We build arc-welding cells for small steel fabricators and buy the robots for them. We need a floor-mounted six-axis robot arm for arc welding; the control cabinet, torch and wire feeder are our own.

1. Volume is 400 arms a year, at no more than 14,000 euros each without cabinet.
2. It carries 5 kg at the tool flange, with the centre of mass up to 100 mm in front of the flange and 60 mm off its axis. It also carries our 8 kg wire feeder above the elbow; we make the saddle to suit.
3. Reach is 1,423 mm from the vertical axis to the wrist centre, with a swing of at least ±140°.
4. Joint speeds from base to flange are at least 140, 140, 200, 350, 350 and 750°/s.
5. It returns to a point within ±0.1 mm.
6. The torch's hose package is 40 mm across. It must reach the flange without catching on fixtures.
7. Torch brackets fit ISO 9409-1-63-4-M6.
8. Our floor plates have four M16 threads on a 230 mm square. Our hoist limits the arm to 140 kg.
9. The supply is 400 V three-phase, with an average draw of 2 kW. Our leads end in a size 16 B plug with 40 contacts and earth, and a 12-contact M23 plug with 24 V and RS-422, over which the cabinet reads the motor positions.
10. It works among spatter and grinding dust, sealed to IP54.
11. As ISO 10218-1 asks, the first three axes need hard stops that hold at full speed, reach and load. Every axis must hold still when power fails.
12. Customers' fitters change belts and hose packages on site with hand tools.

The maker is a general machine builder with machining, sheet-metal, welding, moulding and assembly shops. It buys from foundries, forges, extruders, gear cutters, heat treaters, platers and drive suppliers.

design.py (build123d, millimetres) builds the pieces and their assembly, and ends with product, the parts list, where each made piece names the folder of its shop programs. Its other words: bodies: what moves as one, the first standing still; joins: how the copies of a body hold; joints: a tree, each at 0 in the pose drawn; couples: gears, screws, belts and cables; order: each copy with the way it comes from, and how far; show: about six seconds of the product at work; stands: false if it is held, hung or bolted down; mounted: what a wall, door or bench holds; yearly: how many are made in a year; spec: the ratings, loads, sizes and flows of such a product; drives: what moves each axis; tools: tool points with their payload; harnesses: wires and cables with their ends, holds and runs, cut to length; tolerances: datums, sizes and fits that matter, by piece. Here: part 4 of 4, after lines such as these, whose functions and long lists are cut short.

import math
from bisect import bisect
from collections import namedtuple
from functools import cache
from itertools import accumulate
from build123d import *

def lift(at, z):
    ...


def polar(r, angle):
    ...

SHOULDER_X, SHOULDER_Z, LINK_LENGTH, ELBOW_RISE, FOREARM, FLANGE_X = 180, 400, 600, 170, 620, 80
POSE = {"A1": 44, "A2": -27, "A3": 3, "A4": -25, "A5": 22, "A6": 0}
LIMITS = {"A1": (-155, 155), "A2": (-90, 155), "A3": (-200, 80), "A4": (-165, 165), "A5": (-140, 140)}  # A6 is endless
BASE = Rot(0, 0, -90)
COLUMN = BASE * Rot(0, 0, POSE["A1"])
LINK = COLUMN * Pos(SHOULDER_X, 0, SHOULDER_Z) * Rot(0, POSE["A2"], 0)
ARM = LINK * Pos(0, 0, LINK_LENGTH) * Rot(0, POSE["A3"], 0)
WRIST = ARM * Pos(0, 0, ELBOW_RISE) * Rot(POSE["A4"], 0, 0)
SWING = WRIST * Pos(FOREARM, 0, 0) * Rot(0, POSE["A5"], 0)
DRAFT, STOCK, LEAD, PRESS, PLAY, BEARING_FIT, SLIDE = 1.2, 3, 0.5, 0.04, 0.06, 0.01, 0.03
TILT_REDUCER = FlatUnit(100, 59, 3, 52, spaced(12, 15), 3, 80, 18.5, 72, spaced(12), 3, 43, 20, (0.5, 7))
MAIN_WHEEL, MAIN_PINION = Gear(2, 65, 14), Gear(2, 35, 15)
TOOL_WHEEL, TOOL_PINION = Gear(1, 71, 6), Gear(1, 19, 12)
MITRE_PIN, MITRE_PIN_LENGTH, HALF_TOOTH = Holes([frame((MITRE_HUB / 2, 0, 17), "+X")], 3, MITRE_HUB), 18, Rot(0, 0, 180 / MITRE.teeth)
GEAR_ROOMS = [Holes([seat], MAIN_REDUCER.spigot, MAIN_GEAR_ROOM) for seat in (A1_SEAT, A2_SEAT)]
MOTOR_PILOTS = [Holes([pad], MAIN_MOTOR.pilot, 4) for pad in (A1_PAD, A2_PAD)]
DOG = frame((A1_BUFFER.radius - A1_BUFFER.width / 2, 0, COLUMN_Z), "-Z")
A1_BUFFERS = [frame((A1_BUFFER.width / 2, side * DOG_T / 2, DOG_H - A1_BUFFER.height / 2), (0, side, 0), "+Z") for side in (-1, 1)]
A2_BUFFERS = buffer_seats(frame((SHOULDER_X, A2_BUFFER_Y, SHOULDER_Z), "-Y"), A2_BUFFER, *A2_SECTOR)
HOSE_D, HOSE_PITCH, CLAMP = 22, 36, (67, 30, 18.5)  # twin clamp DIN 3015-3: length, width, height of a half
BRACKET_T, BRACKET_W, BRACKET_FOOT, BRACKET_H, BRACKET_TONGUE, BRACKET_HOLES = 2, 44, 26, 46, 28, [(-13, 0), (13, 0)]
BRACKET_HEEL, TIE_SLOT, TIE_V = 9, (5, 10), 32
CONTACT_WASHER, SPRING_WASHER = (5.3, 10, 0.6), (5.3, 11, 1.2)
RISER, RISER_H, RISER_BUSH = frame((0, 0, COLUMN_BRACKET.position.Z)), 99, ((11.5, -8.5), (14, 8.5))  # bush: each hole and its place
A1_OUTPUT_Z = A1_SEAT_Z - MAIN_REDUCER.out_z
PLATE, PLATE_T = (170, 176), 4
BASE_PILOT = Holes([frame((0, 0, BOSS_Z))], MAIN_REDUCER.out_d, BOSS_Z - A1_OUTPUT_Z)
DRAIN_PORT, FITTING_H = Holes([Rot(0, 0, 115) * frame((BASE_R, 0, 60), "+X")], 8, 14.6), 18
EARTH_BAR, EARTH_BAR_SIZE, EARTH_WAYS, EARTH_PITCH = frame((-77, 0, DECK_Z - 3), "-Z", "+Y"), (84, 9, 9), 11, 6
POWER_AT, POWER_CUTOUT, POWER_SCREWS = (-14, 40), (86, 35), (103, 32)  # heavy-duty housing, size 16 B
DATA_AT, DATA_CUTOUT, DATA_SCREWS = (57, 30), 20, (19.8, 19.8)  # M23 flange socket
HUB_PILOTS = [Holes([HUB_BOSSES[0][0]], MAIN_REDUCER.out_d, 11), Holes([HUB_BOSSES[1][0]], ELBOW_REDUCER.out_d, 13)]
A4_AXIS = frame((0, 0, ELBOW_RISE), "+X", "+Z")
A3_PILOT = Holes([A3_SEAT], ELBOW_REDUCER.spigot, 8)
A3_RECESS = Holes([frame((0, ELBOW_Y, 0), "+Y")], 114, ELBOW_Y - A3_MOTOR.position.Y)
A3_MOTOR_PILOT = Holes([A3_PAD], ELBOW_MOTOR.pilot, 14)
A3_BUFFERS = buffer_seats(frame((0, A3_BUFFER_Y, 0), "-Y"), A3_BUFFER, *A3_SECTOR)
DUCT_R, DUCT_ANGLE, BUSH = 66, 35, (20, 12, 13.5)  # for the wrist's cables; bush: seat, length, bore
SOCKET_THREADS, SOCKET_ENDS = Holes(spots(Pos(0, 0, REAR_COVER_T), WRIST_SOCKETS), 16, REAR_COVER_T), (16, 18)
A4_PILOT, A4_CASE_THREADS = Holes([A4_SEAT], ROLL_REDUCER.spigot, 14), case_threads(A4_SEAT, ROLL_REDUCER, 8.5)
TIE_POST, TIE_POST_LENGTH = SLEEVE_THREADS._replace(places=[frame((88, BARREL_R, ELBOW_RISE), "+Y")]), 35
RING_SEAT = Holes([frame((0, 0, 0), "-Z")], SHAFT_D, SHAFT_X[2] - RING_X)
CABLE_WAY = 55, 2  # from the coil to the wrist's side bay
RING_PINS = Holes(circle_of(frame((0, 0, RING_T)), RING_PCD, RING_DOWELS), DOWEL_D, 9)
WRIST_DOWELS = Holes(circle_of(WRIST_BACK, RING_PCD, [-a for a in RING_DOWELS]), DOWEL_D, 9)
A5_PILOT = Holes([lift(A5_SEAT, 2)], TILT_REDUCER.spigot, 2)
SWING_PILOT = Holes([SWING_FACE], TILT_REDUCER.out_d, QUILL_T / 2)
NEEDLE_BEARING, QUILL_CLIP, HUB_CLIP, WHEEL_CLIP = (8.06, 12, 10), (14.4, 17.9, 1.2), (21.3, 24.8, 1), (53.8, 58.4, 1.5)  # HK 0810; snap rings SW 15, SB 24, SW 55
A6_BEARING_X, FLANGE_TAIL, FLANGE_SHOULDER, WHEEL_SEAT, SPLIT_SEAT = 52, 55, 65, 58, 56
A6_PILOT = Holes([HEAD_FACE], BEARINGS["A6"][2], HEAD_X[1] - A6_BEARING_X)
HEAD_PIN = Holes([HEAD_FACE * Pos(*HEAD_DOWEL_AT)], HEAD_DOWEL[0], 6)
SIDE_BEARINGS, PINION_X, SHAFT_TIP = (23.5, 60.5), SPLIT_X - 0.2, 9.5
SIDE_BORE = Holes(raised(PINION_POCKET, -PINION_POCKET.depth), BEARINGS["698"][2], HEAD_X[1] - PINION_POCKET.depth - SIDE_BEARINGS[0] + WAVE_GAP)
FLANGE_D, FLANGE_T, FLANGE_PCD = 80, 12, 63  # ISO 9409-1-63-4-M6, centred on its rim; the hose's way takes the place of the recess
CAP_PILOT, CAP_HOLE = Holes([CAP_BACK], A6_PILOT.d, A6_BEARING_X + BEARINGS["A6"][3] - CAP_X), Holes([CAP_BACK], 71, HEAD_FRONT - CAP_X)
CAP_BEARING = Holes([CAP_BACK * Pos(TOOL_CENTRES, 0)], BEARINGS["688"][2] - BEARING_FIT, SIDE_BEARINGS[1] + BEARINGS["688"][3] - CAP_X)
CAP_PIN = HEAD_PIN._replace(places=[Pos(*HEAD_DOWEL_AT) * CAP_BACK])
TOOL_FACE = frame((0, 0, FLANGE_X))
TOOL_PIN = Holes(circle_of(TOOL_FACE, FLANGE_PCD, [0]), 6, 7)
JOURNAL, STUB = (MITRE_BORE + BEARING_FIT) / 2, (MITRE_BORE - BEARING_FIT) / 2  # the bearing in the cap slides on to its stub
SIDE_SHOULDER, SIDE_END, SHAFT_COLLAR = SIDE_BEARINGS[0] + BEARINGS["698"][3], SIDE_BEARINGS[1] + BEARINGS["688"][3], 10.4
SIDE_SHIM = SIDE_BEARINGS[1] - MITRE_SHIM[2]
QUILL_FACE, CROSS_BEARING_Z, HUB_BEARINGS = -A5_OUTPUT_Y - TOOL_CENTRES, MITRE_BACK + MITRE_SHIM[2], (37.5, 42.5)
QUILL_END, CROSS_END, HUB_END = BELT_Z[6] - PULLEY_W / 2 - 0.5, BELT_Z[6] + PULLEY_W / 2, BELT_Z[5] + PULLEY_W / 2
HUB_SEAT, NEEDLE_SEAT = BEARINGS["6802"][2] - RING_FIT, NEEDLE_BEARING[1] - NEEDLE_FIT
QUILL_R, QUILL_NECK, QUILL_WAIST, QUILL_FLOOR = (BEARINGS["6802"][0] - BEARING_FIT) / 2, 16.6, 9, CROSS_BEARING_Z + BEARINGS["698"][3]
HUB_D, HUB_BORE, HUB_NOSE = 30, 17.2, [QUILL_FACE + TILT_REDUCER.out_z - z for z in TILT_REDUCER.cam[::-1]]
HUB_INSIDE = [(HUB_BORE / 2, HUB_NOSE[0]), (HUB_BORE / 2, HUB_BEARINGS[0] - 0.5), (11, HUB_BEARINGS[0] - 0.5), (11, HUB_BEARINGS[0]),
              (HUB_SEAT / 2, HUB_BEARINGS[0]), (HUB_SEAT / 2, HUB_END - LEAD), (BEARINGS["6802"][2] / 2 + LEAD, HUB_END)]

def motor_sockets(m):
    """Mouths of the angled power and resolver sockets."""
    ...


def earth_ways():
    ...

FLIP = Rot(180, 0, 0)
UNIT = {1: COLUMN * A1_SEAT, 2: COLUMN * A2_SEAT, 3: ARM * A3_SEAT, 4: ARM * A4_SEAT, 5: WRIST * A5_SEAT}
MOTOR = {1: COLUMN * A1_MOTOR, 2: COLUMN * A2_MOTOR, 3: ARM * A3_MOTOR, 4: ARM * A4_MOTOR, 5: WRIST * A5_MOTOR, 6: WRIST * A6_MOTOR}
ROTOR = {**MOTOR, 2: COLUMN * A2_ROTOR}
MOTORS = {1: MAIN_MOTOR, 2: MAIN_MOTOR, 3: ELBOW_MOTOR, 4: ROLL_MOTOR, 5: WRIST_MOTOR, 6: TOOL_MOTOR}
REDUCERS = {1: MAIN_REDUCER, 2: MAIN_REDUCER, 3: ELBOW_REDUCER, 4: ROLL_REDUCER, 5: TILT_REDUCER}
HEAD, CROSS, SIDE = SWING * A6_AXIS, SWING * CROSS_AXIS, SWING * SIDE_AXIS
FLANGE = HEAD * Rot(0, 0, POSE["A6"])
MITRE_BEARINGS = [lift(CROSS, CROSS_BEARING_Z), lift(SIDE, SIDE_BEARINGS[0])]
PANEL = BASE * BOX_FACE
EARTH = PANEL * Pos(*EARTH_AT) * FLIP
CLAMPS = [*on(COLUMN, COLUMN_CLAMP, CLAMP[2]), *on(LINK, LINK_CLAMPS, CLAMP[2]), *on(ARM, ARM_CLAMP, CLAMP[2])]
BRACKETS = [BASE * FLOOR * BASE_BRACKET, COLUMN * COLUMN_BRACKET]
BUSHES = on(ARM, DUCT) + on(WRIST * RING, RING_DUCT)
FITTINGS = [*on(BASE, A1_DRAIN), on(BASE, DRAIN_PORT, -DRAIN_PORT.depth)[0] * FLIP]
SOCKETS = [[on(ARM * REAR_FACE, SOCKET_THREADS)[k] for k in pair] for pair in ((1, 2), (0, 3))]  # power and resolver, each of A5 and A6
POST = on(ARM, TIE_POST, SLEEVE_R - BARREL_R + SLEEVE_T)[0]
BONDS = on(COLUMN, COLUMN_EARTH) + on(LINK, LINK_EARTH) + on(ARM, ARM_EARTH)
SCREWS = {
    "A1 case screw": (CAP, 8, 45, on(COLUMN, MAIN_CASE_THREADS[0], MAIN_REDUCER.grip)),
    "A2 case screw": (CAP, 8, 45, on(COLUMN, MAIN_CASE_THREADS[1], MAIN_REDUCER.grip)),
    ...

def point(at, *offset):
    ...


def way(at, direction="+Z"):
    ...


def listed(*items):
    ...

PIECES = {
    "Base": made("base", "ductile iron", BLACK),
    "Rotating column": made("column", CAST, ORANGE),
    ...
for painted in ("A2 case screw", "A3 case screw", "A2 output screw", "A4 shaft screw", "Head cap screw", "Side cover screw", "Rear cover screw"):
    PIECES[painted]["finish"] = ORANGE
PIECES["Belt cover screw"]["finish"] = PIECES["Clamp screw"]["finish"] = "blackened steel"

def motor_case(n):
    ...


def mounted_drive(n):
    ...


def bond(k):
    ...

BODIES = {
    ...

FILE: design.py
    "arm": listed("Arm housing", *mounted_drive(3), *mounted_drive(4), "A3 spigot O-ring", "A3 motor O-ring", ("A3 oil plug", 1, 2), ("A3 stop buffer", 1, 2), ("Buffer screw", 5, 6, 7, 8),
                  "A4 motor plate", "A4 locking screw", "A4 belt", "A4 front seal", "Sleeve", "Sleeve screw", "Blanking screw", "Rear cover", "Rear cover screw", "Tie post", *bond(3),
                  "Socket plate", "Socket plate screw", ("Wrist power socket", 1, 2), ("Wrist signal socket", 1, 2), ("Cable bush", 1), ("Hose clamp", 7, 8), ("Clamp plate", 4), ("Clamp screw", 4)),
    "wrist": listed("Wrist housing", "Wrist ring", "Ring screw", "Zero hole screw", "Dowel", "Diamond pin", ("Cable bush", 2), "A4 reducer output", "A4 output screw", "A4 hollow shaft", "A4 shaft screw",
                    "A4 shaft seal", *mounted_drive(5), "A5 shaft seal", *motor_case(6), "A6 motor screw", ("Motor plate", 1, 2), "Locking screw", ("Belt adjuster", 1, 2), "Adjuster screw",
                    "Tension screw", ("Cover shim", 1, 2, 3, 4, 5), "Belt cover", "Cover gasket", "Belt cover screw", "Side cover", "Side cover screw", "A5 belt", "A6 belt"),
    "swing frame": listed("Swing frame", "A5 reducer output", "A5 output screw", "Quill", "Quill circlip", "Needle bearing", ("Hub bearing inner ring", 1, 2), ("Mitre bearing outer ring", 1, 2),
                          "Wave washer", "Pinion bearing outer ring", "A6 bearing outer ring", "Head cap", "Head cap screw", "Head dowel", "A6 shaft seal", ("Taper plug", 1, 2)),
    "flange": listed("Tool flange", "A6 wheel", "A6 split wheel", "Wheel spring", ("Wheel pin", 1, 2), "Wheel circlip", "A6 bearing inner ring"),
    **{f"A{n} input": listed(f"A{n} reducer input", ("Main wheel", n), f"A{n} wheel screw") for n in (1, 2)},
    **{f"A{n} rotor": listed(f"A{n} motor rotor", ("Main pinion", n), ("Main set screw", n)) for n in (1, 2)},
    "A3 input": listed("A3 reducer input", "A3 motor rotor"),
    "A4 input": listed("A4 reducer input", "A4 input pulley", "A4 pulley screw"),
    "A4 rotor": listed("A4 motor rotor", "A4 motor pulley", ("Pulley set screw", 1)),
    "A5 input": listed("A5 reducer input", "A5 input hub", "A5 input pulley", "Pulley key", ("Hub bearing outer ring", 1, 2), "Hub circlip"),
    **{f"A{n} rotor": listed(f"A{n} motor rotor", ("Wrist motor pulley", n - 4), ("Pulley set screw", n - 3)) for n in (5, 6)},
    "A6 side shaft": listed("A6 pinion shaft", ("Mitre gear", 2), ("Mitre shim", 2), ("Spring pin", 2), ("Mitre bearing inner ring", 2), "Pinion bearing inner ring"),
    "A6 cross shaft": listed("A6 cross shaft", ("Mitre gear", 1), "Mitre shim", ("Spring pin", 1, 3), ("Mitre bearing inner ring", 1), "A6 input pulley"),
}


def hinge(name, fixed, moving, at, direction="+Z"):
    joint = {"name": name, "type": "hinge", "on": fixed, "moves": moving, "at": point(at), "axis": way(at, direction)}
    return {**joint, "range": [end - POSE[name] for end in LIMITS[name]]} if name in LIMITS else joint


CARRIERS = {1: "column", 2: "column", 3: "arm", 4: "arm", 5: "wrist"}
JOINTS = [
    hinge("A1", "base", "column", lift(COLUMN, A1_OUTPUT_Z)),
    hinge("A2", "column", "link arm", LINK, "+Y"),
    hinge("A3", "link arm", "arm", ARM, "+Y"),
    hinge("A4", "arm", "wrist", UNIT[4]),
    hinge("A5", "wrist", "swing frame", SWING, "+Y"),
    hinge("A6", "swing frame", "flange", lift(FLANGE, A6_BEARING_X)),
    *[hinge(f"A{n} input", body, f"A{n} input", UNIT[n]) for n, body in CARRIERS.items()],
    *[hinge(f"A{n} rotor", CARRIERS[min(n, 5)], f"A{n} rotor", ROTOR[n]) for n in (1, 2, 4, 5, 6)],
    hinge("A6 side shaft", "swing frame", "A6 side shaft", MITRE_BEARINGS[1]),
    hinge("A6 cross shaft", "swing frame", "A6 cross shaft", MITRE_BEARINGS[0]),
]
COUPLES = [
    *[{"follows": f"A{n} input", "drive": f"A{n}", "ratio": u.ratio if n == 2 else -u.ratio, "unit": True,
       "between": listed(f"A{n} reducer input", f"A{n} reducer output")} for n, u in REDUCERS.items()],
    *[{"follows": f"A{n} rotor", "drive": f"A{n} input", "ratio": -MAIN_WHEEL.teeth / MAIN_PINION.teeth, "between": [f"Main pinion-{n}", f"Main wheel-{n}"]} for n in (1, 2)],
    {"follows": "A4 rotor", "drive": "A4 input", "between": ["A4 motor pulley-1", "A4 input pulley-1"], "belt": "A4 belt-1"},
    {"follows": "A5 rotor", "drive": "A5 input", "between": ["Wrist motor pulley-1", "A5 input pulley-1"], "belt": "A5 belt-1"},
    {"follows": "A6 side shaft", "drive": "A6", "ratio": -TOOL_WHEEL.teeth / TOOL_PINION.teeth, "between": ["A6 pinion shaft-1", "A6 wheel-1"]},
    {"follows": "A6 cross shaft", "drive": "A6 side shaft", "ratio": -1, "between": ["Mitre gear-1", "Mitre gear-2"]},
    # The A6 belt ends on the axis of A5, so its rotor also turns with A5; only the drive says so
    {"follows": "A6 rotor", "drive": "A6 cross shaft", "between": ["Wrist motor pulley-2", "A6 input pulley-1"], "belt": "A6 belt-1"},
]
JOINS = [[*pair, "press"] for pair in (
    *[(copy, "Link arm-1") for copy in listed(("Hub cap", 1, 2), ("Core plug", 1, 2))],
    ("A1 shaft seal-1", "Rotating column-1"), ("A4 shaft seal-1", "A4 hollow shaft-1"), ("A4 front seal-1", "Arm housing-1"),
    ("A5 shaft seal-1", "Wrist housing-1"), ("A6 shaft seal-1", "Swing frame-1"),
    ("Dowel-1", "Wrist housing-1"), ("Diamond pin-1", "Wrist housing-1"), ("Head dowel-1", "Swing frame-1"), ("Sealing cap-1", "A2 reducer output-1"),
    ("Cable bush-1", "Arm housing-1"), ("Cable bush-2", "Wrist ring-1"), ("Riser bush-1", "Cable riser-1"),
    # The A6 wheel goes on warm.
    ("A5 input hub-1", "A5 reducer input-1"), ("Pulley key-1", "A5 input hub-1"), ("A6 wheel-1", "Tool flange-1"), ("Wheel pin-1", "A6 wheel-1"), ("Wheel pin-2", "A6 split wheel-1"),
    # The mitre gears and the A6 pulley are only lightly pressed; their spring pins carry the torque.
    ("Mitre gear-1", "A6 cross shaft-1"), ("Mitre gear-2", "A6 pinion shaft-1"), ("A6 input pulley-1", "A6 cross shaft-1"),
    ("Spring pin-1", "A6 cross shaft-1"), ("Spring pin-2", "A6 pinion shaft-1"), ("Spring pin-3", "A6 cross shaft-1"),
    ("Mitre bearing inner ring-1", "A6 cross shaft-1"), ("Mitre bearing outer ring-1", "Quill-1"), ("Needle bearing-1", "Quill-1"),
    ("Mitre bearing inner ring-2", "A6 pinion shaft-1"), ("Pinion bearing outer ring-1", "Head cap-1"), ("A6 bearing inner ring-1", "Tool flange-1"),
    *[(f"Hub bearing outer ring-{k}", "A5 input hub-1") for k in (1, 2)])] + [["A5 input pulley-1", "A5 input hub-1", "glue"]]  # with retaining compound


def put(at, direction, travel, *items):
    """One step of assembly: these come from that side of a place."""
    return {"put": list(items) if str(items[0]).startswith("@") else listed(*items), "from": way(at, direction), "travel": travel}


def group(name, first, *steps):
    return {"group": name, "steps": [{"put": listed(*first)}, *steps]}


def reducer_parts(n):
    return f"A{n} reducer case", f"A{n} reducer input", f"A{n} reducer output"


def o_rings(n):
    kind, k = ("A3", 1) if n == 3 else ("Main", n)
    return [put(UNIT[n], "-Z", 30, (f"{kind} spigot O-ring", k)), put(UNIT[n], "+Z", 10, (f"{kind} face O-ring", k))] if n <= 3 else []


def geared_drive(n, wheel_copy, pinion_copy, grub):
    return [group(f"A{n} reducer", reducer_parts(n), *o_rings(n), put(UNIT[n], "-Z", 20, wheel_copy), put(UNIT[n], "-Z", 20, f"A{n} wheel screw")),
            group(f"A{n} motor", (*motor_case(n), f"A{n} motor rotor"), put(ROTOR[n], "+Z", 40, pinion_copy), put(ROTOR[n], "+X", 10, grub))]


def belted_motor(n, motor_plate, pulley):
    return group(f"A{n} motor", (*motor_case(n), f"A{n} motor rotor"), put(MOTOR[n], "+Z", 30, motor_plate), put(MOTOR[n], "-Z", 150, f"A{n} motor screw"),
                 put(MOTOR[n], "+Z", 30, pulley), put(MOTOR[n], "+X", 25, ("Pulley set screw", n - 3)))


def bearing(name, k=1):
    return (f"{name} bearing inner ring", k), (f"{name} bearing outer ring", k)


def sprung(name, how="opened"):
    return {"put": listed(name), "in_place": how}


CLAMP_WAYS = {1: "-Y", 2: "+Z", 3: "+Z", 4: "+Y"}
ORDER = [
    *geared_drive(1, ("Main wheel", 1), ("Main pinion", 1), ("Main set screw", 1)),
    *geared_drive(2, ("Main wheel", 2), ("Main pinion", 2), ("Main set screw", 2)),
    group("A3 reducer", reducer_parts(3), *o_rings(3)),
    group("A4 reducer", reducer_parts(4), put(ARM, "-X", 20, "A4 input pulley"), put(ARM, "-X", 30, "A4 pulley screw"),
          put(ARM, "+X", 120, "A4 hollow shaft"), put(ARM, "+X", 130, "A4 output screw")),
    belted_motor(4, "A4 motor plate", "A4 motor pulley"),
    *[belted_motor(n, ("Motor plate", n - 4), ("Wrist motor pulley", n - 4)) for n in (5, 6)],
    group("panel", ["Connector plate"], put(PANEL, "+Z", 30, "Power socket", "Data socket"), put(PANEL, "+Z", 30, "Power socket screw", "Data socket screw", "Earth stud"),
          put(PANEL, "-Z", 20, ("Board standoff", 1, 2, 3, 4), "Earth lock washer"), put(PANEL, "-Z", 20, "Resolver board", "Earth nut"), put(PANEL, "-Z", 20, "Board screw")),
    group("column", ["Rotating column"], put(COLUMN, "-Z", 120, "A1 shaft seal"), put(COLUMN, "-Z", 110, "@A1 reducer"),
          put(COLUMN, "-Z", 100, "A1 case screw", "Gauge seat"), put(COLUMN, "-Z", 30, "Gauge seat screw", "Stop dog"), put(COLUMN, "-Z", 80, "Dog screw"),
          *[put(COLUMN * DOG * seat, "+Z", 40, part) for k, seat in enumerate(A1_BUFFERS, 1) for part in (("A1 stop buffer", k), ("A1 buffer screw", k))],
          *[put(COLUMN * seat, "+Z", 60, part) for k, seat in enumerate(A2_BUFFERS, 1) for part in (("A2 stop buffer", k), ("Buffer screw", 2 * k - 1, 2 * k))]),
    group("arm", ["Arm housing"], put(ARM, "-Y", 70, "@A3 reducer"), put(ARM, "-Y", 60, "A3 case screw"),
          *[put(ARM * seat, "+Z", 40, part) for k, seat in enumerate(A3_BUFFERS, 1) for part in (("A3 stop buffer", k), ("Buffer screw", 2 * k + 3, 2 * k + 4))],
          put(ARM, "+Y", 50, ("A3 oil plug", 1, 2), "A3 motor O-ring"), *[put(ARM, "+Y", 50, part) for part in bond(3)],
          put(ARM, "+Y", 80, *motor_case(3), "A3 motor rotor"), put(ARM, "+Y", 130, "A3 motor screw"),
          put(ARM, "+X", 210, "@A4 reducer"), put(ARM, "+X", 150, "A4 case screw"),
          # The A4 motor goes in with the belt hung on its pulley; the belt is slid on to the large pulley, and the plate drawn out and locked.
          put(ARM, "-X", 40, "@A4 motor"), sprung("A4 belt", "wound"), put(ARM, "-X", 110, "A4 locking screw"),
          put(ARM, "-X", 110, "Rear cover"), put(ARM, "-X", 20, "Rear cover screw", "A4 shaft seal"),
          put(ARM, "+X", 40, "A4 front seal"), put(ARM, "+X", 180, "Sleeve"), *[put(p, "+Z", 14, (name, k)) for name in ("Sleeve screw", "Blanking screw") for k, p in enumerate(SCREWS[name][3], 1)],
          put(ARM, "+Y", 14, "Tie post"), put(ARM, "-X", 20, "Socket plate"), put(ARM, "-X", 30, "Socket plate screw")),
    group("side shaft", ["A6 pinion shaft"], put(SIDE, "-Z", 30, *bearing("Mitre", 2)), put(SIDE, "+Z", 10, ("Mitre shim", 2))),
    group("head cap", ["Head cap"], put(SIDE, "-Z", 20, *bearing("Pinion"))),
    group("wheel", ["A6 wheel"], put(HEAD, "-Z", 10, ("Wheel pin", 1))),
    group("split wheel", ["A6 split wheel"], put(HEAD, "+Z", 10, ("Wheel pin", 2))),
    group("flange", ["Tool flange"], put(HEAD, "-Z", 50, "@head cap"), put(HEAD, "-Z", 40, *bearing("A6")), put(HEAD, "-Z", 30, "@wheel"),
          put(HEAD, "-Z", 20, "Wheel spring"), put(HEAD, "-Z", 20, "@split wheel"), put(HEAD, "-Z", 20, "Wheel circlip")),
    # The split wheel meets the pinion first; with the pinion held, the flange is turned four teeth against the spring and pushed home.
    # The head's cap and the quill are bedded on liquid gasket.
    group("swing frame", ["Swing frame"], put(SWING, "+X", 50, "A6 shaft seal", "Head dowel", "Wave washer"), put(SWING, "+X", 60, "@side shaft"),
          {"put": listed(("Mitre gear", 2)), "path": [[12 * v for v in way(SWING, "-X")], [35 * v for v in way(SWING, "-Y")]]},
          put(SIDE * HALF_TOOTH, "+X", 30, ("Spring pin", 2)), put(SWING, "+X", 50, "@flange"), put(SWING, "+X", 35, "Head cap screw"), put(SWING, "+Z", 12, ("Taper plug", 1, 2))),
    group("cross shaft", ["A6 cross shaft"], put(CROSS, "-Z", 30, *bearing("Mitre")), put(CROSS, "-Z", 20, "Mitre shim"), put(CROSS, "-Z", 20, ("Mitre gear", 1)),
          put(CROSS, "+X", 25, ("Spring pin", 1))),
    group("quill", ["Quill"], put(CROSS, "+Z", 20, "Needle bearing"), put(CROSS, "-Z", 60, "@cross shaft")),
    group("A5 hub", ["A5 input hub"], *[put(CROSS, "+Z", 20, *bearing("Hub", k)) for k in (1, 2)], sprung("Hub circlip")),
    # The A5 reducer is packed with its maker's grease, between the quill and the shaft seal.
    group("A5 reducer", reducer_parts(5), put(CROSS, "+Z", 20, "@A5 hub"), put(CROSS, "-Z", 60, "@quill"), sprung("Quill circlip")),
    group("wrist", ["Wrist housing"], put(WRIST, "-X", 20, "Dowel", "Diamond pin"), put(WRIST, "-X", 20, "Wrist ring"), put(WRIST, "-X", 40, "Ring screw"),
          put(WRIST, "+Y", 60, "@A5 reducer"), put(WRIST, "-Y", 30, "A5 case screw", "A5 shaft seal"), put(CROSS, "+X", 10, "Pulley key"), put(WRIST, "-Y", 30, "A5 input pulley"),
          # The A6 pulley is pressed on while the cross shaft's other end is still open and stands on an anvil, so that no bearing takes the force.
          put(WRIST, "-Y", 20, "A6 input pulley"), put(CROSS, "+X", 40, ("Spring pin", 3)), put(WRIST, "+Y", 30, "@swing frame"), put(WRIST, "+Y", 30, "A5 output screw")),
    group("floor", ["Floor plate"], put(BASE, "+Z", 20, ("Cable bracket", 1)), put(BASE, "+Z", 60, ("Bracket screw", 1, 2))),
    {"put": listed("Base")},
    put(BASE, "+Z", 80, "@column"), put(BASE, "-Z", 270, "A1 output screw", "Tube O-ring"), put(BASE, "-Z", 350, "A1 cable tube"),
    put(BASE, "-Z", 240, "Tube screw", "Earth bar", ("Drain fitting", 1)), put(BASE, "-Z", 190, "Earth bar screw"),
    put(FITTINGS[1], "+Z", 20, ("Drain fitting", 2)), put(FITTINGS[1], "-Z", 20, ("Taper plug", 3)), put(BASE, "-Z", 70, "@floor"), put(BASE, "-Z", 20, "Floor screw"),
    put(COLUMN, "+Z", 170, ("Oil plug", 1), ("Cable bracket", 2), "Cable riser"), put(COLUMN, "+Z", 170, ("Bracket screw", 3, 4), "Riser screw"),
    *[put(COLUMN, "+Z", 170, part) for part in bond(1)],
    put(COLUMN, "-Y", 30, ("Oil plug", 2)), put(COLUMN, "+Y", 30, ("Oil plug", 3, 4)),
    put(COLUMN, "+Z", 20, ("Main motor O-ring", 1)), put(COLUMN, "+Z", 60, "@A1 motor"), put(COLUMN, "+Z", 200, "A1 motor screw"),
    put(COLUMN, "-Y", 100, "@A2 reducer"), put(COLUMN, "-Y", 70, "A2 case screw", "Sealing cap"),
    put(COLUMN, "+Y", 20, ("Main motor O-ring", 2)), put(COLUMN, "+Y", 60, "@A2 motor"), put(COLUMN, "+Y", 200, "A2 motor screw"),
    group("link arm", ["Link arm"], put(LINK, "+Y", 20, ("Core plug", 1, 2)), *[put(LINK, "-Y", 20, part) for part in bond(2)]),
    put(LINK, "-Y", 60, "@link arm"), put(LINK, "-Y", 70, "A2 output screw"),
    put(LINK, "+Y", 60, "@arm"), put(LINK, "-Y", 40, "Pressure ring"), put(LINK, "-Y", 60, "A3 output screw"), put(LINK, "-Y", 40, ("Hub cap", 1, 2)), put(LINK, "-Y", 20, "Hub cap screw"),
    # The wrist harness goes in while the barrel is open: its sockets are screwed into the plate, and its cables, with crimped contacts but no housings,
    # are pushed through the duct one by one, wrapped and coiled. They pass the ring as the wrist is offered up, and the split bushes close round them.
    put(ARM, "-X", 30, ("Wrist power socket", 1, 2), ("Wrist signal socket", 1, 2)),
    {"group": "threaded wrist", "steps": [{"put": ["@wrist"]}, put(WRIST, "-X", 20, ("Cable bush", 2))]},
    put(ARM, "+X", 40, "@threaded wrist"), put(ARM, "+X", 200, "A4 shaft screw"), put(ARM, "+X", 20, "Zero hole screw"), put(ARM, "-X", 20, ("Cable bush", 1)),
    put(WRIST, "-Y", 170, "@A5 motor"), put(WRIST, "-Y", 170, "@A6 motor"), put(WRIST, "-Y", 30, "Locking screw"),
    *[step for k in (1, 2) for step in (group(f"adjuster {k}", [("Belt adjuster", k)], put(WRIST, "+X", 20, ("Tension screw", k))), put(WRIST, "-Y", 30, f"@adjuster {k}"))],
    put(WRIST, "-Y", 30, "Adjuster screw"),
    # Each belt is looped over its flanged pulley on A5, slid on to the motor's plain pulley and then tensioned.
    sprung("A5 belt", "wound"), sprung("A6 belt", "wound"),
    put(WRIST, "-Y", 30, "Cover gasket"), put(WRIST, "-Y", 30, ("Cover shim", 1, 2, 3, 4, 5)), put(WRIST, "-Y", 30, "Belt cover"), put(WRIST, "-Y", 40, "Belt cover screw"),
    put(COLUMN, "+Z", 20, "Riser bush"),
    # Rear cover, side cover, floor plate and connector plate are bedded on liquid gasket.
    *[put(p, CLAMP_WAYS[k], 40, ("Hose clamp", 2 * k - half)) for half in (1, 0) for k, p in enumerate(CLAMPS, 1)],
    *[put(p, CLAMP_WAYS[k], 40, ("Clamp plate", k)) for k, p in enumerate(CLAMPS, 1)],
    *[put(p, "+Z", 50.5, ("Clamp screw", k)) for k, p in enumerate(CLAMPS, 1)],
    put(WRIST, "+Y", 20, "Side cover"), put(WRIST, "+Y", 20, "Side cover screw"),
    put(BASE, "-X", 40, "@panel"), put(BASE, "-X", 20, "Plate screw"),
]

# The cabinet feeds two sockets on the base. Its emergency stop, gate and enabling switch cut the drives and drop the brakes.
#   400 V three-phase from six drives: 3.6 A (A1, A2), 1.8 A (A3), 0.8 A (A4), 0.5 A (A5, A6), thrice that at peak: power socket, motor harness, each stator
#   24 V from six brake outputs, 0.7 A at most: power socket, motor harness, each brake
#   PE: the power socket's leading contact and the earth stud, earth bar in the base, each motor, column, link arm and arm
#   A5 and A6: on from four sockets behind the arm through the wrist harness
#   24 V 0.4 A and RS-422: data socket, data cable, resolver board, which makes 9 V and 3.3 V
#   Resolvers and winding sensors: resolver board J1 to J6, resolver harness, each motor
DATA_NETS = ["+24V", "GND", "RX+", "RX-", "TX-", "TX+"]
COLOURS = ["white", "brown", "green", "yellow", "grey", "pink", "blue", "red"]
WRIST_SOCKET_NAMES = "Wrist power socket", "Wrist signal socket"
# Power plug, resolver plug, wire, amps of motor and brake
LEADS = {1: ("M23 6", "M23 12", "AWG18", 3.6, 0.7), 2: ("M23 6", "M23 12", "AWG18", 3.6, 0.7), 3: ("M17 7", "M17 12", "AWG22", 1.8, 0.5),
         4: ("M12 power 6", "M12 12", "AWG22", 0.8, 0.3), 5: ("M12 power 6", "M12 12", "AWG22", 0.5, 0.3), 6: ("M12 power 6", "M12 12", "AWG22", 0.5, 0.3)}
# Free lengths in the motor harness and the resolver harness, by where the run ends
LENGTHS = {"riser": (420, 425), "fork": (90, 90), "A1": (280, 295), "A2": (165, 195), "column": (140, 140), "clamp 1": (305, 325), "clamp 2": (400, 410), "clamp 3": (305, 305),
           "clamp 4": (385, 365), "elbow": (28, 28), "A3": (88, 115), "A4": (195, 245), "post": (138, 168), "A5": (140, 155), "A6": (120, 130)}
BOARD_LOOPS = {1: 310, 2: 340, 3: 310, 4: 300, 5: 300, 6: 300}
WRIST_LENGTHS = {"XM5": 165, "XM6": 150, "XP5": 135, "XP6": 115, "barrel": 24, "duct": 65, "ring": 1055, "M5": 180, "M6": 112, "P5": 155, "P6": 90}
RESOLVER_CABLE = {"kind": "8x0.08 screened robot cable", "d": 4.6}  # twisted pairs; the screen lies on pin 9, and on the shell of each round plug


def resolver_nets(n):
    return ["EXC+", "EXC-", f"SIN{n}+", f"SIN{n}-", f"COS{n}+", f"COS{n}-", f"TEMP{n}", "GND"]


def resolver_cores(n):
    return [[net, str(pin), str(pin), colour, 0.05] for pin, (net, colour) in enumerate(zip(resolver_nets(n), COLOURS), 1)]


def motor_cores(n):
    *_, amps, brake = LEADS[n]
    return [(f"U{n}", "black", amps), (f"V{n}", "brown", amps), (f"W{n}", "grey", amps), (f"BRAKE{n}+", "red", brake), (f"BRAKE{n}-", "blue", brake), ("PE", "green-yellow", 0)]


def power_contacts(n):
    """Where these cores lie in a round power plug: earth on its leading contact, which on an M23 takes the place of 3."""
    return "1", "2", "6" if LEADS[n][0] == "M23 6" else "3", "4", "5", "PE"


def hold(at, along, *offset, **how):
    return {**how, "at": point(at, *offset), "along": way(at, along)}


def plug(copy, by, mouth, **more):
    return {"on": copy, "by": by, "at": point(mouth), "out": way(mouth), "row": way(mouth, "+X"), "keyed": "numbered sleeves", **more}


def ring_end(copy, size, at, out, bent=0):
    """The lug points to the angle out, and its barrel is bent up from the seat."""
    return {"on": copy, "by": f"ring M{size}", "at": point(at), "out": way(at * Rot(0, 0, out) * Rot(0, 90 - bent, 0)), "row": way(at)}

def cable_set(k):
    """Plugs, holds and runs from the base to the motors: k is 0 for the motor harness and 1 for the resolver harness beside it."""
    s = 2 * k - 1
    u, tongue = s * HOSE_PITCH / 2, BRACKET_FOOT - BRACKET_HEEL - BRACKET_T + BRACKET_TONGUE + 7 + 2 * k
    sheath = None if k else "sleeve"  # no single 400 V wire lies in the open

    def run(start, end, at=BASE, *points, cover=None):
        via = [start, LENGTHS[end][k], *[point(at, *p) for p in points], end]
        return {"via": via, "cover": cover} if cover else via

    ends = {f"A{n}": plug(f"A{n} motor {('stator', 'brake')[k]}-1", LEADS[n][k], MOTOR[n] * motor_sockets(MOTORS[n])[k]) for n in (1, 2, 3, 4)}
    ends |= {f"A{n}": plug(f"{WRIST_SOCKET_NAMES[k]}-{n - 4}", LEADS[n][k], lift(at, -SOCKET_ENDS[0]) * FLIP) for n, at in zip((5, 6), SOCKETS[k])}
    holds = {"base": hold(BRACKETS[0], "+Z", -9 * s, tongue, BRACKET_H - 1, tie="Cable bracket-1"),
             "riser": hold(COLUMN * RISER, "+Z", RISER_BUSH[k][1], 0, RISER_H - 5, by="Riser bush-1", after="Riser bush-1"),
             "fork": hold(COLUMN, "+Y", 9 * s - 6, 50, 492),
             "column": hold(BRACKETS[1], "-Z", 10 * s, tongue, BRACKET_H - 1, tie="Cable bracket-2"),
             **{f"clamp {c}": hold(p, "+Y", u, 0, 0, by=f"Hose clamp-{2 * c}", after=f"Clamp screw-{c}") for c, p in enumerate(CLAMPS, 1)},
             "elbow": hold(CLAMPS[3], "+Y", u, 28, 0),
             "post": hold(POST, "-Y", s * 9, 0, TIE_POST_LENGTH - 12, tie="Tie post-1")}
    # Along A1 the resolver cables lie loose, so that each twists by itself.
    runs = [run("base", "riser", BASE, (3 * s, 8 * s, 215), (5 * s, 7 * s, 340), cover=sheath),
            run("riser", "fork", COLUMN, (9 * s - 2, 15, 477), cover="sleeve"),
            run("fork", "A1", COLUMN, (-30, 115 + 8 * k, 490), (-90, 150 + 10 * k, 470 + 15 * k), (-155, 125, 445 + 30 * k), cover="sleeve"),
            run("fork", "A2", COLUMN, (-40 + 6 * k, 88 + 12 * k, 505), (-58 + 6 * k, 115 + 22 * k, 490), (-30, 131 + 32 * k, 471), cover="sleeve"),
            run("fork", "column", COLUMN, (10 * s - 9, 88, 474), (10 * s - 10, 102, 430), cover="sleeve"),
            run("column", "clamp 1", COLUMN, (10 * s, 122, 330), (62 + 5 * s, 118 + 6 * s, 285 + 5 * s), (138 + 14 * s, 68 + 4 * s, 278), cover="sleeve"),
            run("clamp 1", "clamp 2", COLUMN, (172 + u, -70, 264), (170 + u, -120, 290), (162 + u, -152, 340), (155 + u, -170, 400), (140 + u, -173, 468 + 5 * s), cover="conduit 17"),
            run("clamp 2", "clamp 3", cover="conduit 17"),
            run("clamp 3", "clamp 4", LINK, (3 + u, -168, 570), (22 + u, -138, 636 - 5 * s), (72 + 13 * s, -90, 660 - 12 * s), (103 + 8 * s, -42, 650 - 16 * s), cover="conduit 17"),
            run("clamp 4", "elbow", cover=sheath),
            run("elbow", "A3", ARM, (108, 80 + 22 * k, 51), cover="sleeve"),
            run("elbow", "A4", ARM, (70, 72, 84 - 10 * k), (20 - 10 * k, 98, 72 - 6 * k), (-26 - 22 * k, 108, 84), cover="sleeve"),
            run("elbow", "post", ARM, (80 + 14 * k, 60 + 4 * k, 88 - 26 * k), (68 + 12 * k, 84, 122), cover="sleeve"),
            *[run("post", f"A{n}", ARM, (104 + 12 * k, 110 - 16 * k, z), cover="sleeve") for n, z in ((5, 245), (6, 225))]]
    return ends, holds, runs


def motor_harness():
    ends, holds, runs = cable_set(0)
    bar, bonds = BASE * EARTH_BAR, zip(("column earth", "link earth", "arm earth"), BONDS, (0, -90, 0))
    ends["X30"] = {"on": "Connector plate-1", "drawn": "Power socket-1", "by": "heavy-duty 41", "amps": 16, "fitted_in_place": True,
                   "at": point(PANEL, *POWER_AT, PLATE_T - 14), "out": way(PANEL, "-Z")}
    ends["earth"] = ring_end("Earth stud-1", 6, EARTH, 180)
    ends["bar"] = {"on": "Earth bar-1", "by": "ferrule", "at": point(bar, 0, 0, EARTH_BAR_SIZE[2]), "out": way(bar), "row": way(bar, "+X"),
                   "pins": {str(k): point(bar * p) for k, p in enumerate(earth_ways(), 1)}}
    ends |= {name: ring_end(f"Earth screw-{k}", 5, lift(at, CONTACT_WASHER[2]), out, 40) for k, (name, at, out) in enumerate(bonds, 1)}
    holds["root"] = hold(BASE, "+X", -60, -9, 22)
    wires = [["PE", "X30.PE", "bar.1", "2.5 mm2 green-yellow"], ["PE", "earth.1", "bar.2", "2.5 mm2 green-yellow"],
             *[["PE", f"bar.{k}", f"{link} earth.1", "1.5 mm2 green-yellow PTFE flex"] for k, link in enumerate(("column", "link", "arm"), 9)]]
    for n in MOTORS:
        wires += [[net, f"bar.{n + 2}" if net == "PE" else f"X30.{6 * (n - 1) + pin}", f"A{n}.{power_contacts(n)[pin - 1]}", f"{LEADS[n][2]} {colour} PTFE flex 600 V", load]
                  for pin, (net, colour, load) in enumerate(motor_cores(n), 1)]
    runs += [{"via": ["X30", 190, point(BASE, -130, -50, 45), "root"], "cover": "sleeve"}, {"via": ["root", 85, "base"], "cover": "sleeve"},
             {"via": ["bar", 150, point(BASE, -92, -20, 70), "root"], "cover": "ties"}, ["earth", 190, point(PANEL, 10, 66, -45), "root"],
             ["fork", 170, point(COLUMN, -28, 70, 455), point(COLUMN, -12, 36, 380), "column earth"], ["clamp 2", 75, "link earth"], ["elbow", 46, "arm earth"]]
    return {"name": "Motor harness", "after": "Locking screw-1", "ends": ends, "holds": holds, "wires": wires, "runs": runs}


def resolver_harness():
    ends, holds, runs = cable_set(1)
    ends |= {f"J{n}": {"board": "Resolver board-1", "ref": f"J{n}", "keyed": "numbered sleeves"} for n in MOTORS}
    cables = [{**RESOLVER_CABLE, "from": f"J{n}", "to": f"A{n}", "cores": [*resolver_cores(n), ["CHASSIS", "9", "9", "screen"]]} for n in MOTORS]
    # With these loops the plate comes 80 mm out of the base, and the board can be unplugged.
    loops = [[f"J{n}", BOARD_LOOPS[n], point(BASE, -120, 26 * ((n - 1) % 3) + 5, 76 if n <= 3 else 50), point(BASE, -40, 14, 20), "base"] for n in MOTORS]
    return {"name": "Resolver harness", "after": "Locking screw-1", "ends": ends, "holds": holds, "cables": cables,
            "runs": [*loops, *runs]}


def wrist_harness():
    """Crosses A4 as a coil of three turns, which only opens and closes."""
    ends, cables, runs = {}, [], [["fan", WRIST_LENGTHS["barrel"], "barrel"]]
    for n in (5, 6):
        power = [[net, power_contacts(n)[pin - 1], str(pin), colour, load] for pin, (net, colour, load) in enumerate(motor_cores(n), 1)]
        for k, (kind, by, cable, cores) in enumerate((("M", "Micro-Fit 2x3", {"kind": "6x0.34 screened robot cable 600 V", "d": 6.4}, power),
                                                      ("P", "Micro-Fit 2x4", RESOLVER_CABLE, resolver_cores(n)))):
            socket, motor, at = f"X{kind}{n}", f"{kind}{n}", SOCKETS[k][n - 5]
            ends[socket] = {"on": "Socket plate-1", "drawn": f"{WRIST_SOCKET_NAMES[k]}-{n - 4}", "by": LEADS[n][k], "at": point(at, 0, 0, SOCKET_ENDS[1]), "out": way(at),
                            "keyed": "numbered sleeves"}
            ends[motor] = plug(f"A{n} motor resolver-1", by, MOTOR[n] * motor_sockets(MOTORS[n])[1 - k], fitted_in_place=True, after="Locking screw-1")
            cables.append({**cable, "from": socket, "to": motor, "cores": cores})
            runs += [[socket, WRIST_LENGTHS[socket], point(ARM, 8 * k - 62, 74 - 12 * k, 250 - 12 * (n - 5)), "fan"],
                     ["ring", WRIST_LENGTHS[motor], point(WRIST, 232, *CABLE_WAY), motor]]
    start, end, steps = DUCT_ANGLE + 45, 3 * 360 + 45 - POSE["A4"], 36
    coil = [point(ARM * A4_AXIS, *polar(50 + 7 * (k == 0), -start - (end - start) * k / steps), 116 + 48 * k / steps) for k in range(steps + 1)]
    runs += [["barrel", WRIST_LENGTHS["duct"], "duct"], {"via": ["duct", WRIST_LENGTHS["ring"], *coil, "ring"], "cover": "spiral"}]
    holds = {name: hold(at, "-Z", 0, 0, -5, by=f"Cable bush-{k}", after=f"Cable bush-{k}") for k, (name, at) in enumerate(zip(("barrel", "ring"), BUSHES), 1)}
    holds["fan"] = hold(BUSHES[0], "-Z", 0, 0, WRIST_LENGTHS["barrel"] - 5)
    holds["duct"] = hold(BUSHES[0], "-Z", 0, 0, -WRIST_LENGTHS["duct"] - 5)
    return {"name": "Wrist harness", "after": "Wrist power socket-1", "ends": ends, "holds": holds, "cables": cables, "runs": runs}


DATA_CABLE = {"name": "Data cable", "after": "Board screw-1",
              "ends": {"J7": {"board": "Resolver board-1", "ref": "J7"},
                       "X31": {"on": "Connector plate-1", "drawn": "Data socket-1", "by": "M23 12", "at": point(PANEL, *DATA_AT, PLATE_T - 10), "out": way(PANEL, "-Z")}},
              "runs": [{"via": ["X31", 80, "J7"], "cover": "twisted"}],
              "wires": [[net, f"X31.{pin}", f"J7.{pin}", f"AWG24 {colour}", 0.4 if pin < 3 else 0.03] for pin, (net, colour) in enumerate(zip(DATA_NETS, COLOURS), 1)]}
DRAIN_HOSE = {"name": "A1 drain hose", "after": "Taper plug-3",
              "ends": {name: {"on": f"Drain fitting-{k}", "by": "fitting", "at": point(at, 0, 0, FITTING_H), "out": way(at)} for k, (name, at) in enumerate(zip(("sump", "port"), FITTINGS), 1)},
              "runs": [["sump", 205, point(BASE, -33, 22, 95), "port"]], "cables": [{"kind": "PU hose 8x6", "d": 8, "from": "sump", "to": "port"}]}
HARNESSES = [motor_harness(), resolver_harness(), wrist_harness(), DATA_CABLE, DRAIN_HOSE]


def fits(*sets, size="H7", **more):
    return [{"at": point(p, 0, 0, -min(h.depth / 2, 3)), "d": h.d, "size": size, "ra": 1.6, **more} for h in sets for p in h.places]


def floor_of(seat, within):
    return {"at": point(seat.places[0], 0.6 - seat.d / 2, 0, -seat.depth), "place": within}


def seats(bores, placed=(), *closer):
    """The first bore and the face round it locate the piece; seats are H7, and dowel holes and the centres of gears are closely placed."""
    first = bores[0].places[0]
    return {"general": "ISO 2768-mK", "datums": [point(first, -bores[0].d / 2 - 2, 0, 0), point(first, 0, 0, -1)],
            "features": [*fits(*bores), *fits(*placed, position=0.05), *closer]}


TOLERANCES = {"Base": seats([BASE_PILOT]), "Rotating column": seats(GEAR_ROOMS[:1], GEAR_ROOMS[1:] + MOTOR_PILOTS), "Link arm": seats(HUB_PILOTS),
              "Arm housing": seats([A3_PILOT, A4_PILOT], [], *fits(A3_MOTOR_PILOT, position=0.04), floor_of(A3_RECESS, 0.03)),
              "Wrist ring": seats([RING_SEAT], [RING_PINS]), "Wrist housing": seats([A5_PILOT], [WRIST_DOWELS]),
              "Swing frame": seats([A6_PILOT], [SWING_PILOT, HEAD_PIN], *fits(SIDE_BORE, size="H6", position=0.03), floor_of(A6_PILOT, 0.03), floor_of(SIDE_BORE, 0.05)),
              "Head cap": seats([CAP_PILOT], [CAP_PIN], *fits(CAP_BEARING, size="H6", position=0.03), floor_of(CAP_PILOT, 0.03), floor_of(CAP_BEARING, 0.03)),
              "A6 pinion shaft": {"general": "ISO 2768-mK", "datums": [[SHAFT_COLLAR / 2 - LEAD, 0, SIDE_SHIM], [JOURNAL, 0, SIDE_BEARINGS[0]]],
                                  "features": [{"at": [SHAFT_COLLAR / 2 - LEAD, 0, SIDE_SHOULDER], "place": 0.05},
                                               *[{"at": [r, 0, z + 2], "size": "h5", "ra": 0.4} for r, z in zip((JOURNAL, STUB), SIDE_BEARINGS)]]},
              "Quill": {"general": "ISO 2768-mK", "datums": [[TILT_REDUCER.cup / 2 + 2, 0, QUILL_FACE], [QUILL_R, 0, HUB_BEARINGS[1]]],
                        "features": [{"at": [NEEDLE_SEAT / 2, 0, QUILL_END - NEEDLE_BEARING[2] / 2], "size": "H6", "ra": 0.8}]},
              "Tool flange": {"general": "ISO 2768-mK", "datums": [[0, FLANGE_PCD / 2, FLANGE_X], [FLANGE_D / 2, 0, FLANGE_X - FLANGE_T / 2]],
                              "features": [{"at": [FLANGE_D / 2, 0, FLANGE_X - FLANGE_T / 2], "size": "h8", "ra": 1.6}, *fits(TOOL_PIN)]},
              "A5 input hub": {"general": "ISO 2768-mK", "datums": [[HUB_INSIDE[4][0] - LEAD, 0, HUB_BEARINGS[0]], [-HUB_INSIDE[4][0], 0, HUB_BEARINGS[1]]],
                               "features": [{"at": [-HUB_INSIDE[4][0], 0, HUB_BEARINGS[1]], "size": "H5", "ra": 0.8}, {"at": [HUB_D / 2, 0, HUB_BEARINGS[0]], "size": "h8", "ra": 0.4}]}}

# Rated and peak N m, degrees a second
RATINGS = {1: (420, 900, 156), 2: (420, 900, 156), 3: (190, 450, 227), 4: (36, 90, 390), 5: (16, 34, 390), 6: (8.8, 16, 858)}

product = {
    "name": "Six-axis industrial robot arm for arc welding, hollow wrist",
    "yearly": 400,
    "pieces": PIECES,
    "bodies": BODIES,
    "joins": JOINS,
    "joints": JOINTS,
    "couples": COUPLES,
    "drives": [{"joint": f"A{n}", "by": listed(f"A{n} motor stator", f"A{n} motor rotor"), "rated": rated, "peak": peak, "speed": speed, "brake": True,
                **({"with": "A5"} if n == 6 else {})} for n, (rated, peak, speed) in RATINGS.items()],
    "tools": [{"on": "Tool flange-1", "at": point(FLANGE * TOOL_FACE), "payload_kg": 5}],
    "harnesses": HARNESSES,
    "tolerances": TOLERANCES,
    "order": ORDER,
    "show": [{"move": {"A1": -75, "A2": 52, "A3": 5, "A4": 5, "A5": 40, "A6": -90}, "seconds": 1.6},
             {"move": {"A1": 10, "A2": 62, "A3": -8, "A4": 55, "A5": 45, "A6": 180}, "seconds": 2.4, "steady": True},
             {"move": {"A1": 40, "A2": 25, "A3": -25, "A4": 170, "A5": -70, "A6": 360}, "seconds": 1.2},
             {"move": {"A1": 0, "A2": 0, "A3": 0, "A4": 0, "A5": 0, "A6": 0}, "seconds": 1.3}],
    "stands": False,
    "mounted": ["Base-1"],
    "spec": {"grams": 126000, "volts": 400, "watts": 2000, "mates": [["Tool flange-1", "PCD 63"]]},
}
